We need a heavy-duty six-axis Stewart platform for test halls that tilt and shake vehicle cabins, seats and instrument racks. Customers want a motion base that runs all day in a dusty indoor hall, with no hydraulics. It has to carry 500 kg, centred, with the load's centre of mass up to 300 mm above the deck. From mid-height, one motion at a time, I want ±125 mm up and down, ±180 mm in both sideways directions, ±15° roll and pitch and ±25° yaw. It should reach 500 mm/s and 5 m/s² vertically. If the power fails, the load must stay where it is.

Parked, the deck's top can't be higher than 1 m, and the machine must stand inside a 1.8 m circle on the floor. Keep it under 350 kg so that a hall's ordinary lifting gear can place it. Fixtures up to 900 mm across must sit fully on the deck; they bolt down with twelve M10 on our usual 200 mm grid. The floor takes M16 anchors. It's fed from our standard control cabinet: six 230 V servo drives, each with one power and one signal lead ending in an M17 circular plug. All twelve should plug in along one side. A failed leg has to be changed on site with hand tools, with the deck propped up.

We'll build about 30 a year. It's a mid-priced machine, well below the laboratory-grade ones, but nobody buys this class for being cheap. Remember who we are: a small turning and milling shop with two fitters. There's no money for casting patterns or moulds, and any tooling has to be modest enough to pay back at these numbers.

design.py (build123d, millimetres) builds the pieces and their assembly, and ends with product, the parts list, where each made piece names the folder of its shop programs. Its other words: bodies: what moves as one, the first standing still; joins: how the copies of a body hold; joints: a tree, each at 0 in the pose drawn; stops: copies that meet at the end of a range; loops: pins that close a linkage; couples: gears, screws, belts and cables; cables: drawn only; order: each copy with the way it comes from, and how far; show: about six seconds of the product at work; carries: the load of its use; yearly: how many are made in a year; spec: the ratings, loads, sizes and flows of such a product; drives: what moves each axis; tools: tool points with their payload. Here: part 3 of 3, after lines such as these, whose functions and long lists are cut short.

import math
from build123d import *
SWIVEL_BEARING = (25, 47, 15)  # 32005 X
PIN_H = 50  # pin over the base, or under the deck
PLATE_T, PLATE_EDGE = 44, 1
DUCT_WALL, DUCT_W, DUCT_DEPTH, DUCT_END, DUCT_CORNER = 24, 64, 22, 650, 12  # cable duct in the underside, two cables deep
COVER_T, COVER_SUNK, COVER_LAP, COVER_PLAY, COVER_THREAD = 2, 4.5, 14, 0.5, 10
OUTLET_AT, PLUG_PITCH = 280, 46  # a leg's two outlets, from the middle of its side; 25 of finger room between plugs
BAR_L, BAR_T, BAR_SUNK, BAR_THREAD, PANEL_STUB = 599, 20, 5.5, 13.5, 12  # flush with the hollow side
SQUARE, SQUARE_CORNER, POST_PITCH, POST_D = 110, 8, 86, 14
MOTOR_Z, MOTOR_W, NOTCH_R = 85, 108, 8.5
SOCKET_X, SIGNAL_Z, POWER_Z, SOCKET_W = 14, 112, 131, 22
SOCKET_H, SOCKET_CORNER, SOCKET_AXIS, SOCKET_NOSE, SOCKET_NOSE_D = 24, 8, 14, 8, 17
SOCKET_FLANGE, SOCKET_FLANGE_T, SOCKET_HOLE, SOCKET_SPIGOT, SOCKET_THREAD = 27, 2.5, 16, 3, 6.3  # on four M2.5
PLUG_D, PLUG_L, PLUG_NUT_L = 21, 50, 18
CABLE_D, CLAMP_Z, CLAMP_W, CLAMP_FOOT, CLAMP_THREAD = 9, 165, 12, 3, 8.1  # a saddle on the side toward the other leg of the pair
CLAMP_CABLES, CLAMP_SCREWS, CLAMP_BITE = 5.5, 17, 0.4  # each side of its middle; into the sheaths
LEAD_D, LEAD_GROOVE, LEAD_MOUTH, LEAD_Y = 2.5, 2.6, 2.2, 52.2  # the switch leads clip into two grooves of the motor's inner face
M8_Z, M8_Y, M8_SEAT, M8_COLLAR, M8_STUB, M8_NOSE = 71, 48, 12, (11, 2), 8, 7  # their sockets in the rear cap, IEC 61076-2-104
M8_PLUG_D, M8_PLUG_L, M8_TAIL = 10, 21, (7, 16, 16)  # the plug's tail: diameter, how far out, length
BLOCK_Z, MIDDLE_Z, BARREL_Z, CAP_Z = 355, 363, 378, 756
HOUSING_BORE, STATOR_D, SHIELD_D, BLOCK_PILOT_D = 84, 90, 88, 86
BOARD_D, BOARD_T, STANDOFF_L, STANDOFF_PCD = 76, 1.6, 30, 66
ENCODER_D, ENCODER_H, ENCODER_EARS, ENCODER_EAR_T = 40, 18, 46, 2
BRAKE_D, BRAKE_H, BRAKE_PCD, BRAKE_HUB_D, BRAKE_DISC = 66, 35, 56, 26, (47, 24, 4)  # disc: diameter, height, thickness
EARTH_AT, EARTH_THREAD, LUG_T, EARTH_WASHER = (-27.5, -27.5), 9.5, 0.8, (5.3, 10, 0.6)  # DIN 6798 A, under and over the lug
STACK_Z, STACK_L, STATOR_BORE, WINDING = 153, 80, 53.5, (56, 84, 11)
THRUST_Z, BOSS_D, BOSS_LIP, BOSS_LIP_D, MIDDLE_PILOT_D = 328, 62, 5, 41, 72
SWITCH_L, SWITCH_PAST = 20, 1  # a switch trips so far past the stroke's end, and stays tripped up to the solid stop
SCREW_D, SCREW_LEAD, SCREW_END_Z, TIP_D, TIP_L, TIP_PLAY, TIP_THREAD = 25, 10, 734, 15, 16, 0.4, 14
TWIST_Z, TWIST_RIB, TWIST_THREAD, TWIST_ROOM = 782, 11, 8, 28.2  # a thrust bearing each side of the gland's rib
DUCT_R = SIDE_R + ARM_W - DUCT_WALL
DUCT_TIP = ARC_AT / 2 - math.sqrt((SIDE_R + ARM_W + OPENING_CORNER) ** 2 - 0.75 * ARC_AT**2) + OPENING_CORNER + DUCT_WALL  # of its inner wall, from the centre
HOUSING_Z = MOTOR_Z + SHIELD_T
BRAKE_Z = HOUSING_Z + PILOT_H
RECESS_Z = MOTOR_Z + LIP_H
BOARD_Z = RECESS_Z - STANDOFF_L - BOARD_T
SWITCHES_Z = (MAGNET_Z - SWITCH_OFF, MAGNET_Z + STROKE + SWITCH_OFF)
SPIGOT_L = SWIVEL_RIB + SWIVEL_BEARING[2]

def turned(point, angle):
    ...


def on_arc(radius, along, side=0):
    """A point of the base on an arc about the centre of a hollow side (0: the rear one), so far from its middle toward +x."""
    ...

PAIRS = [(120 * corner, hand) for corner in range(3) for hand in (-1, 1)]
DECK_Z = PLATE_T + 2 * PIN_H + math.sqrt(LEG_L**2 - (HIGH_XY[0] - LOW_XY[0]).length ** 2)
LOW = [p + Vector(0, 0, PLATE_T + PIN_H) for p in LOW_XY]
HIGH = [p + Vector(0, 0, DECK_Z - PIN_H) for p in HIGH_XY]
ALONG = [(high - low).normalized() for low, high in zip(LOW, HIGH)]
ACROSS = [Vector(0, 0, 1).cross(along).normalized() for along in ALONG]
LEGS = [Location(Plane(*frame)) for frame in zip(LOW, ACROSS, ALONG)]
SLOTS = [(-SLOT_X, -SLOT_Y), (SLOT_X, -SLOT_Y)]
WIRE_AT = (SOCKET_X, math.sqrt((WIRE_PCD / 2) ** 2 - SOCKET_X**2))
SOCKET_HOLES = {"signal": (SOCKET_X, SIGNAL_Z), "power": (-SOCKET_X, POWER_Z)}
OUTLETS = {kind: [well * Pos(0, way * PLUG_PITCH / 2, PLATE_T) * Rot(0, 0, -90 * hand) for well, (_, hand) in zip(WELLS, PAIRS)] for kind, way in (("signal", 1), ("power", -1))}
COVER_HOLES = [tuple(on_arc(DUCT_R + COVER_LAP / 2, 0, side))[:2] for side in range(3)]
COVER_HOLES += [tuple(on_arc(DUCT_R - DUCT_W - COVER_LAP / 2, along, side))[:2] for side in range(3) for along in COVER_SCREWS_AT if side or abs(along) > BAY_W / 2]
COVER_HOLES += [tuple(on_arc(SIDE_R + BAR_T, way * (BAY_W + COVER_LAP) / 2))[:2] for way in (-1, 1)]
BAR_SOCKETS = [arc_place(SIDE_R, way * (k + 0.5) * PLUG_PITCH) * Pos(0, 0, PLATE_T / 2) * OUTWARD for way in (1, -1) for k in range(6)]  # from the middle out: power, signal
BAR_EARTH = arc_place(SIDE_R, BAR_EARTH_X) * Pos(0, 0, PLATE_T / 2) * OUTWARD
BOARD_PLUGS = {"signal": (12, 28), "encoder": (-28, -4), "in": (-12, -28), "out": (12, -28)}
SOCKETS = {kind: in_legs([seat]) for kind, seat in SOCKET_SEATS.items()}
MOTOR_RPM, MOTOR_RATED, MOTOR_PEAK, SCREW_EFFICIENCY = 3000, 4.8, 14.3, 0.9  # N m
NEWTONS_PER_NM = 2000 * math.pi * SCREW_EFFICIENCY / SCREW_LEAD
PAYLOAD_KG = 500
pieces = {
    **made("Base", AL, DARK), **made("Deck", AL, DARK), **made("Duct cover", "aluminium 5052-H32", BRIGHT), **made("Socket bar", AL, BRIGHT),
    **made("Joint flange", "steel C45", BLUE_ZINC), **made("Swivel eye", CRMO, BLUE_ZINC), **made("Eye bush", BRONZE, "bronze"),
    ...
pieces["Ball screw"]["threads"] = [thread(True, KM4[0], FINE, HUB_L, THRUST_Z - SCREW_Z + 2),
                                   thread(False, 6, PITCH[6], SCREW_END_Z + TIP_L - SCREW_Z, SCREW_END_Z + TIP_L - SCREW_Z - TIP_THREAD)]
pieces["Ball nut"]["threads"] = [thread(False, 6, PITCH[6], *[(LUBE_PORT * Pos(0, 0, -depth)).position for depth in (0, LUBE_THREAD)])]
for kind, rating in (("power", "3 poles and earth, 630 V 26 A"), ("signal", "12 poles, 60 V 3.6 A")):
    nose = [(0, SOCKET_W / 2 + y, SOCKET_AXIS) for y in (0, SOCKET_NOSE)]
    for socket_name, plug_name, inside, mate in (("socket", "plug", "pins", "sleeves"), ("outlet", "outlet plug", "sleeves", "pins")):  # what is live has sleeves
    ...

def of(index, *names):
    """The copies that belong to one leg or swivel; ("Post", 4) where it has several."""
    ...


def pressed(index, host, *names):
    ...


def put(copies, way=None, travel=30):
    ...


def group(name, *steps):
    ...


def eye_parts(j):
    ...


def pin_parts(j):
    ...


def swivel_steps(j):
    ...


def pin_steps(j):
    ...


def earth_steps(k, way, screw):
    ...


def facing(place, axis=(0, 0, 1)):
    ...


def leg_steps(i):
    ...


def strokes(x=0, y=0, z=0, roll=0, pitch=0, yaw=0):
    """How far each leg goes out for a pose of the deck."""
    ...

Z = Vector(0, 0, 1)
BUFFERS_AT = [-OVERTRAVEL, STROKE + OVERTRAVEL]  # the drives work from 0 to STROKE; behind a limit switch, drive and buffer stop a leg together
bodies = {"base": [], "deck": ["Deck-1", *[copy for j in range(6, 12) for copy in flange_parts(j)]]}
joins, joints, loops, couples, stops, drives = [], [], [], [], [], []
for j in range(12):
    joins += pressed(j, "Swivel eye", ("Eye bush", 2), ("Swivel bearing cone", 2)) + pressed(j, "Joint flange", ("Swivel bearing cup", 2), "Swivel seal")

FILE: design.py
for i in range(6):
    n, buffers = i + 1, of(i, ("Buffer", 2))
    bodies[f"lower eye {n}"], bodies[f"upper eye {n}"] = eye_parts(i), eye_parts(i + 6)
    bodies[f"cylinder {n}"] = pin_parts(i) + of(
        i, "Foot", ("Foot screw", 4), ("Post", 4), "Rear cap", ("Rear cap screw", 4), "Rear cap O-ring", ("Switch socket", 2), ("Switch plug", 2), "Leg board", ("Standoff", 3),
        ("Board screw", 3), "Encoder", ("Encoder screw", 2), "Rear shield", ("Tie bolt", 4), "Wave washer", "Rear bearing outer", "Brake", ("Brake screw", 3), "Earth lug",
        ("Earth washer", 2), "Earth screw", "Motor housing", "Signal socket", "Power socket", ("Socket screw", 8), "Signal plug", "Power plug", "Cable clamp", ("Clamp screw", 2),
        "Stator", "Front shield", "Front bearing outer", "Bearing block", "Thrust bearing outer", "Thrust shim", "Middle plate", "Screw seal", ("Barrel screw", 6), "Barrel",
        ("Limit switch", 2), "Grease plug", "Breather", ("Buffer", 2), "Front cap", ("Front cap screw", 6), "Rod bush", "Wiper")
    bodies[f"spindle {n}"] = of(i, "Motor shaft", "Rotor", "Encoder hub", "Encoder hub screw", "Rear bearing inner", "Brake disc", ("Key", 3), "Front bearing inner", ("Coupling hub", 2),
                                ("Hub screw", 2), "Coupling spider", "Ball screw", "Thrust bearing inner", "Screw locknut", "Tip bush", "Tip washer", "Tip screw")
    bodies[f"rod {n}"] = of(i, "Rod", "Piston", "Ball nut", "Nut nipple", "Striker", ("Nut screw", 6), "Guide band", "Guide key", ("Magnet", 2), "Rod gland", "Twist bush",
                            ("Twist bearing outer", 2))
    bodies[f"fork {n}"] = pin_parts(i + 6) + of(i, "Rod fork", ("Twist bearing inner", 2), "Twist seal", "Twist tab washer", "Twist locknut")
    joins += pressed(i, "Motor housing", "Stator", "Front shield")  # shrunk in, the stator on retaining compound, which holds it when the housing is hot
    joins += [of(i, "Front bearing outer", "Front shield") + ["glue"]]
    joins += [[hub, shaft, "clamp"] for hub, shaft in zip(of(i, ("Coupling hub", 2)), of(i, "Motor shaft", "Ball screw"))]
    joins += pressed(i, "Motor shaft", "Rotor", "Rear bearing inner", "Front bearing inner") + pressed(i, "Ball screw", "Thrust bearing inner")
    joins += pressed(i, "Middle plate", "Screw seal") + pressed(i, "Front cap", "Rod bush", "Wiper")
    joins += pressed(i, "Piston", "Guide key") + pressed(i, "Rod gland", "Twist bush")
    joins += [[key, shaft, "press"] for key, shaft in zip(of(i, ("Key", 3)), of(i, "Motor shaft", "Motor shaft", "Ball screw"))]  # P9 keyseats
    joins += [[buffers[0], f"Middle plate-{n}", "press"], [buffers[1], f"Front cap-{n}", "press"]]  # pressed in on adhesive
    joins += [[magnet, f"Piston-{n}", "glue"] for magnet in of(i, ("Magnet", 2))] + [[switch, f"Barrel-{n}", "clamp"] for switch in of(i, ("Limit switch", 2))]
    joints += [  # swivels, pins and twist have no stops: between the solid stops the linkage turns a lower swivel by 51 degrees at most, and the pins within their ranges
        {"name": f"lower swivel {n}", "type": "hinge", "on": "base", "moves": f"lower eye {n}", "at": LOW[i] - Z * PIN_H, "axis": Z},
        {"name": f"lower pin {n}", "type": "hinge", "on": f"lower eye {n}", "moves": f"cylinder {n}", "at": LOW[i], "axis": ACROSS[i], "range": [-28, 20]},
        {"name": f"leg {n}", "type": "slide", "on": f"cylinder {n}", "moves": f"rod {n}", "at": LOW[i] + ALONG[i] * CAP_Z, "axis": ALONG[i], "range": BUFFERS_AT,
         "after": {f"leg {k + 1}": 0 for k in range(6) if k != i}},  # while one leg runs alone, the brakes hold the others
        {"name": f"motor {n}", "type": "hinge", "on": f"cylinder {n}", "moves": f"spindle {n}", "at": LOW[i] + ALONG[i] * THRUST_Z, "axis": ALONG[i]},
        {"name": f"twist {n}", "type": "hinge", "on": f"rod {n}", "moves": f"fork {n}", "at": LOW[i] + ALONG[i] * TWIST_Z, "axis": ALONG[i]},
        {"name": f"upper pin {n}", "type": "hinge", "on": f"fork {n}", "moves": f"upper eye {n}", "at": HIGH[i], "axis": ACROSS[i], "range": [-45, 38]}]
    if i == 0:
        joints.append({"name": "upper swivel 1", "type": "hinge", "on": "upper eye 1", "moves": "deck", "at": HIGH[i] + Z * PIN_H, "axis": Z})
    else:
        loops += [{"between": [f"upper eye {n}", "deck"], "at": HIGH[i] + Z * high, "axis": Z} for high in (PIN_H - SWIVEL_BEARING[2], PIN_H + SPIGOT_L)]  # its two bearings
    couples.append({"follows": f"motor {n}", "drive": f"leg {n}", "ratio": -360 / SCREW_LEAD, "between": of(i, "Ball screw", "Ball nut"), "unit": True})
    stops += [{"joint": f"leg {n}", "at": end, "between": pair} for end, *pair in zip(BUFFERS_AT, of(i, "Striker", "Piston"), buffers)]
    drives.append({"joint": f"leg {n}", "by": of(i, "Stator", "Rotor"), "rated": round(MOTOR_RATED * NEWTONS_PER_NM, -2), "peak": round(MOTOR_PEAK * NEWTONS_PER_NM, -3),
                   "speed": MOTOR_RPM * SCREW_LEAD / 60, "brake": True})

# The screw's locknut, the rod, its gland and all screws but the port plugs and the earth screws go in with thread locker; a tab of each tab washer is bent into
# its nut; the joint faces of motor and barrel take flange sealant, and bearings, pins and the ball nut take grease: the steps can't name these
order = [put(["Base-1"]), put(of(0, ("Signal outlet", 6), ("Power outlet", 6)), Z), put(of(0, ("Outlet screw", 48)), Z),
         group("sockets", put(["Socket bar-1"]), *[put([f"Base {('power', 'signal')[k % 2]} socket-{k // 2 + 1}"], facing(place)) for k, place in enumerate(BAR_SOCKETS)],
               *earth_steps(6, facing(BAR_EARTH), "Base earth screw-1")),
         put(["@sockets"], -Z, 40), put(of(0, ("Bar screw", 3)), Z), put(["Duct cover-1"], -Z), put(of(0, ("Cover screw", len(COVER_HOLES))), -Z),
         *[step for j in range(6) for step in swivel_steps(j)], *[step for i in range(6) for step in leg_steps(i)],
         *[swivel_steps(j)[0] for j in range(6, 12)], group("deck", put(["Deck-1"]), *[step for j in range(6, 12) for step in swivel_steps(j)[1:]]),
         put(["@deck"], Z, 80), *[step for j in range(6, 12) for step in pin_steps(j)]]

# Supplies, all from the control cabinet, through the twelve sockets in the base's rear side. A fixed harness in the duct joins these to the outlets on
# the base; from there each leg has two ready-made flexing cables with a plug at each end, which are changed from above:
#   motor power, 230 V three-phase from each leg's own servo drive behind a 16 A breaker, 8 A rated and 24 A for 3 s: power cable, 4 x 1.5 mm2
#   earth: the power cable's fourth core, to the screw in each motor and to the sockets' shells; the screw on the socket bar bonds the base to the building
#   brakes, 24 V 0.75 A each, from the drive's fused brake output: a pair of 0.5 mm2 in the signal cable
#   sensors, 24 V 0.1 A each leg: signal cable, 5 pairs, to the leg board, which has a 0.5 A fuse and a 48 V surge clamp, and makes 5 V 0.1 A for the encoder from 9 to 72 V
#   encoder: RS-485 to the drive's feedback input; limit switches: PNP, by their M8 plugs and the leg board to its two travel inputs; thermistor: to its temperature input; all in the signal cable
#   stop button: in the cabinet, where a safety relay takes the torque off all six drives and drops the brakes
# Each cable and lead is drawn as one round sheath, whatever its cores
HARNESS_D, LANE_PITCH = 8, 14  # power runs in the duct's inner half, signals in its outer
DUCT_Z, BEND = COVER_SUNK + HARNESS_D / 2, 3 * HARNESS_D
TURN_Z, TURN_RISE = POWER_Z + SOCKET_W / 2 + PLUG_L + 2, 0.85  # the fixed turn from the plugs over the motor's edge to the clamp
LOOP_OUT, LOOP_R = 267, 84  # the free loop, 355 long, reaches so far from its outlet; its radius stays near 60 or more through the stroke
SLACK_R = (BRAKE_D + STATOR_D) / 4  # the motor's leads run half round the brake, so that they reach out of the socket holes


def stations(body, place, *points):
    return [[body, (place * Pos(point)).position, facing(place, way).normalized()] for point, way in points]


def in_leg(i, *points):
    return stations(f"cylinder {i + 1}", LEGS[i], *points)


def lead(i, d, colour, *points):
    return {"d": d, "finish": f"{colour} plastic", "through": in_leg(i, *points)}


def bend(start, way, end):
    arc = Edge.make_tangent_arc(start, way, end)
    return [(arc @ t, arc % t) for t in (0, 0.5, 1)]


def round_brake(z, hand, angles):
    """Toward the sockets, on the brake's +x or -x side."""
    return [(turned((hand * SLACK_R, 0, z), hand * angle), turned((0, 1, 0), hand * angle)) for angle in angles]


def leg_leads(i):
    down, out, wall, top = (0, 0, -1), (0, 1, 0), MOTOR_W / 2 - SOCKET_SPIGOT, BOARD_Z + BOARD_T + 4
    winding, over_brake, beside_brake = STACK_Z - WINDING[2], BRAKE_Z + BRAKE_H - 3, SIGNAL_Z + 2
    leads = [
        lead(i, 4, "orange", ((-5, -SLACK_R, winding), (-1, 0, -1)), *round_brake(over_brake, -1, (-50, 0, 40)), ((-SOCKET_X, wall, POWER_Z + 2), out)),  # three phases
        lead(i, 2.5, "yellow", ((EARTH_AT[0] - 8, EARTH_AT[1] + 9, BRAKE_Z + 2), (-0.4, 1, 0.2)), *round_brake(beside_brake, -1, (0,)),
             (turned((-SLACK_R, 0, POWER_Z - 7), -45), (1, 1, 0.4)), ((-SOCKET_X + 1, wall, POWER_Z - 3), out)),  # earth
        lead(i, 2, "red", ((0, -BRAKE_D / 2, beside_brake), (1, -0.6, 0)), *round_brake(beside_brake, 1, (-50, 0, 45)), ((SOCKET_X + 4, wall, beside_brake), out)),  # brake
        lead(i, 1.5, "white", ((5, -SLACK_R, winding), (1, 0, -1)), *round_brake(over_brake - 8, 1, (-40, 0, 40)), ((SOCKET_X, wall, SIGNAL_Z + 5), out)),  # thermistor
        lead(i, 4, "grey", *bend((SOCKET_X, wall, SIGNAL_Z), (0, -1, 0), (*WIRE_AT, HOUSING_Z)), ((*WIRE_AT, MOTOR_Z), down), ((*BOARD_PLUGS["signal"], top), down)),
        lead(i, 2.5, "black", *bend((-ENCODER_D / 2, BOARD_PLUGS["encoder"][1], RECESS_Z - 10), (-1, 0, 0), (*BOARD_PLUGS["encoder"], RECESS_Z - 18)),
             ((*BOARD_PLUGS["encoder"], top), down))]
    edge, tail = -(SQUARE + LEAD_D) / 2, -M8_Y - M8_COLLAR[1] - 1 - M8_TAIL[1]
    for (x, y), z, plug in zip(SLOTS, SWITCHES_Z, ("in", "out")):  # down the slot, over the middle plate's edge and down the motor's groove; inside the cap to the board
        leads.append(lead(i, LEAD_D, "black", *[((x, *point), down) for point in (
            (y, z - SWITCH_L / 2), (y, BARREL_Z + 36), (edge, BARREL_Z), (edge, BLOCK_Z), (-LEAD_Y, BLOCK_Z - 20), (-LEAD_Y, POWER_Z), (tail, M8_Z + M8_TAIL[2]))]))
        coil = bend((x, -24, M8_Z + 2), out, (2 * x, -24, M8_Z))  # slack to plug it in while the cap is off
        leads.append(lead(i, 1.5, "grey", ((x, M8_STUB - M8_Y, M8_Z), out), *coil, ((1.5 * x, -31, M8_Z - 2), (-x, 0, 0)), ((*BOARD_PLUGS[plug], top), down)))
    return leads


def leg_cable(i, kind):
    """From the plug on the motor over its edge to the clamp, and from there in a free loop to the outlet on the base."""
    hand, (x, z), outlet = PAIRS[i][1], SOCKET_HOLES[kind], OUTLETS[kind][i]
    far, height, side = x * hand < 0, MOTOR_W / 2 + SOCKET_AXIS, hand * (MOTOR_W + CABLE_D) / 2
    y, up, down = -CLAMP_CABLES if far else CLAMP_CABLES, (0, 0, 1), (0, 0, -1)
    plan = Edge.make_three_point_arc((x, height, TURN_Z), (hand * MOTOR_W / 2, MOTOR_W / 2, TURN_Z), (side, y, TURN_Z))
    arch = bend((0, 0), (0, 1), (0.5, 0.5)) + bend((0.5, 0.5), (1, 0), (1, 0))[1:]  # half a circle, a little flattened, stands on that plan
    turn = [(plan @ p.X + Z * TURN_RISE * p.Y * plan.length, (plan % p.X) * way.X + Z * TURN_RISE * way.Y) for p, way in arch]
    fixed = in_leg(i, ((x, height, z + SOCKET_W / 2 + PLUG_L), up), *turn, ((side, y, CLAMP_Z + CLAMP_W / 2), down), ((side, y, CLAMP_Z - CLAMP_W / 2), down))
    aside = (outlet.inverse() * Pos(fixed[-1][1])).position.X
    free = stations("base", outlet, ((0.7 * aside, LOOP_OUT + y, LOOP_R + CABLE_D / 2), (-aside / 200, 0, -1)), ((0.15 * aside, LOOP_OUT - LOOP_R, CABLE_D / 2 + 2), (-aside / 300, -1, 0)),
                    ((0, SOCKET_W / 2 + PLUG_L, SOCKET_AXIS), (0, -1, 0)))
    return {"d": CABLE_D, "finish": "black rubber", "through": fixed + free}


def along_duct(lane, side, distances, z=DUCT_Z):
    radius = DUCT_R - DUCT_W / 2 - lane
    return [(on_arc(radius, along, side) + Z * z, on_arc(radius, along - 1, side) - on_arc(radius, along, side)) for along in distances]


def harness(i, kind):
    """From under an outlet through the duct to the socket bar; the base's left half mirrors its right."""
    right, mirror = (i, 1) if i in (1, 2, 3) else ((1 - i) % 6, -1)
    signal, start = kind == "signal", OUTLETS[kind][right].position - Z * SOCKET_SPIGOT
    lane, socket = (right - 0.5) * (LANE_PITCH if signal else -LANE_PITCH), BAR_SOCKETS[2 * (right - 1) + signal]
    end, way, route, drop = socket.position, facing(socket), [], BEND
    if right < 3:
        route += along_duct(lane, 2, (100, -100, -OUTLET_AT, -350) if right == 1 else (-350,))
        route += [(turned((0, -DUCT_TIP - DUCT_W / 2 - lane, DUCT_Z), 120), turned((1, 0, 0), 120))]
        route += along_duct(lane, 0, (350, OUTLET_AT)) + along_duct(lane, 0, [end.X + 3 * BEND], DUCT_Z + HARNESS_D * (lane < -LANE_PITCH))  # the innermost crosses the others
        drop = start.Z - DUCT_Z
    route += [(end - way * (BAR_T + 4), way), (end - way * PANEL_STUB, way)]
    heading = Vector(*tuple(route[0][0] - start)[:2]).normalized()
    route = bend(start, -Z, start + (heading - Z) * drop) + route
    flip = lambda v: Vector(v.X * mirror, v.Y, v.Z)
    return {"d": HARNESS_D, "finish": "black rubber", "through": [["base", flip(point), flip(way).normalized()] for point, way in route]}


cables = [cable for i in range(6) for cable in (*[run(i, kind) for run in (leg_cable, harness) for kind in SOCKETS], *leg_leads(i))]

MID = 150  # heave to mid-stroke
# The controller keeps to poses in which no leg bears more than its rated force at rest, and every leg stands 8 degrees or more off the deck's normal,
# where its twist and its upper swivel would line up. Each axis alone keeps both rules over its whole range. Each drive slows its leg
# toward the stroke's ends by its own encoder, whatever the controller sends.
product = {
    "name": "Heavy-duty six-axis Stewart platform",
    "yearly": 30,
    "pieces": pieces,
    "bodies": bodies,
    "joins": joins,
    "joints": joints,
    "loops": loops,
    "couples": couples,
    "stops": stops,
    "drives": drives,
    "tools": [{"on": "Deck-1", "at": [0, 0, DECK_Z + PLATE_T], "payload_kg": PAYLOAD_KG}],
    "carries": [{"on": ["Deck-1"], "newtons": PAYLOAD_KG * 9.81}],  # at rest it stands by itself; in use six floor anchors, not drawn, hold it down
    "cables": cables,
    "order": order,
    "show": [{"move": strokes(z=MID), "seconds": 1}, {"move": strokes(x=120, z=MID, pitch=-12), "seconds": 1}, {"move": strokes(y=-120, z=MID, roll=-12), "seconds": 1},
             {"move": strokes(x=-100, z=MID, pitch=10, yaw=-10), "seconds": 1}, {"move": strokes(z=MID, yaw=22), "seconds": 1},
             {"move": strokes(z=2 * MID), "seconds": 1}, {"move": strokes(), "seconds": 1.2}],
    "spec": {"volts": 230, "grams": 290000},
}
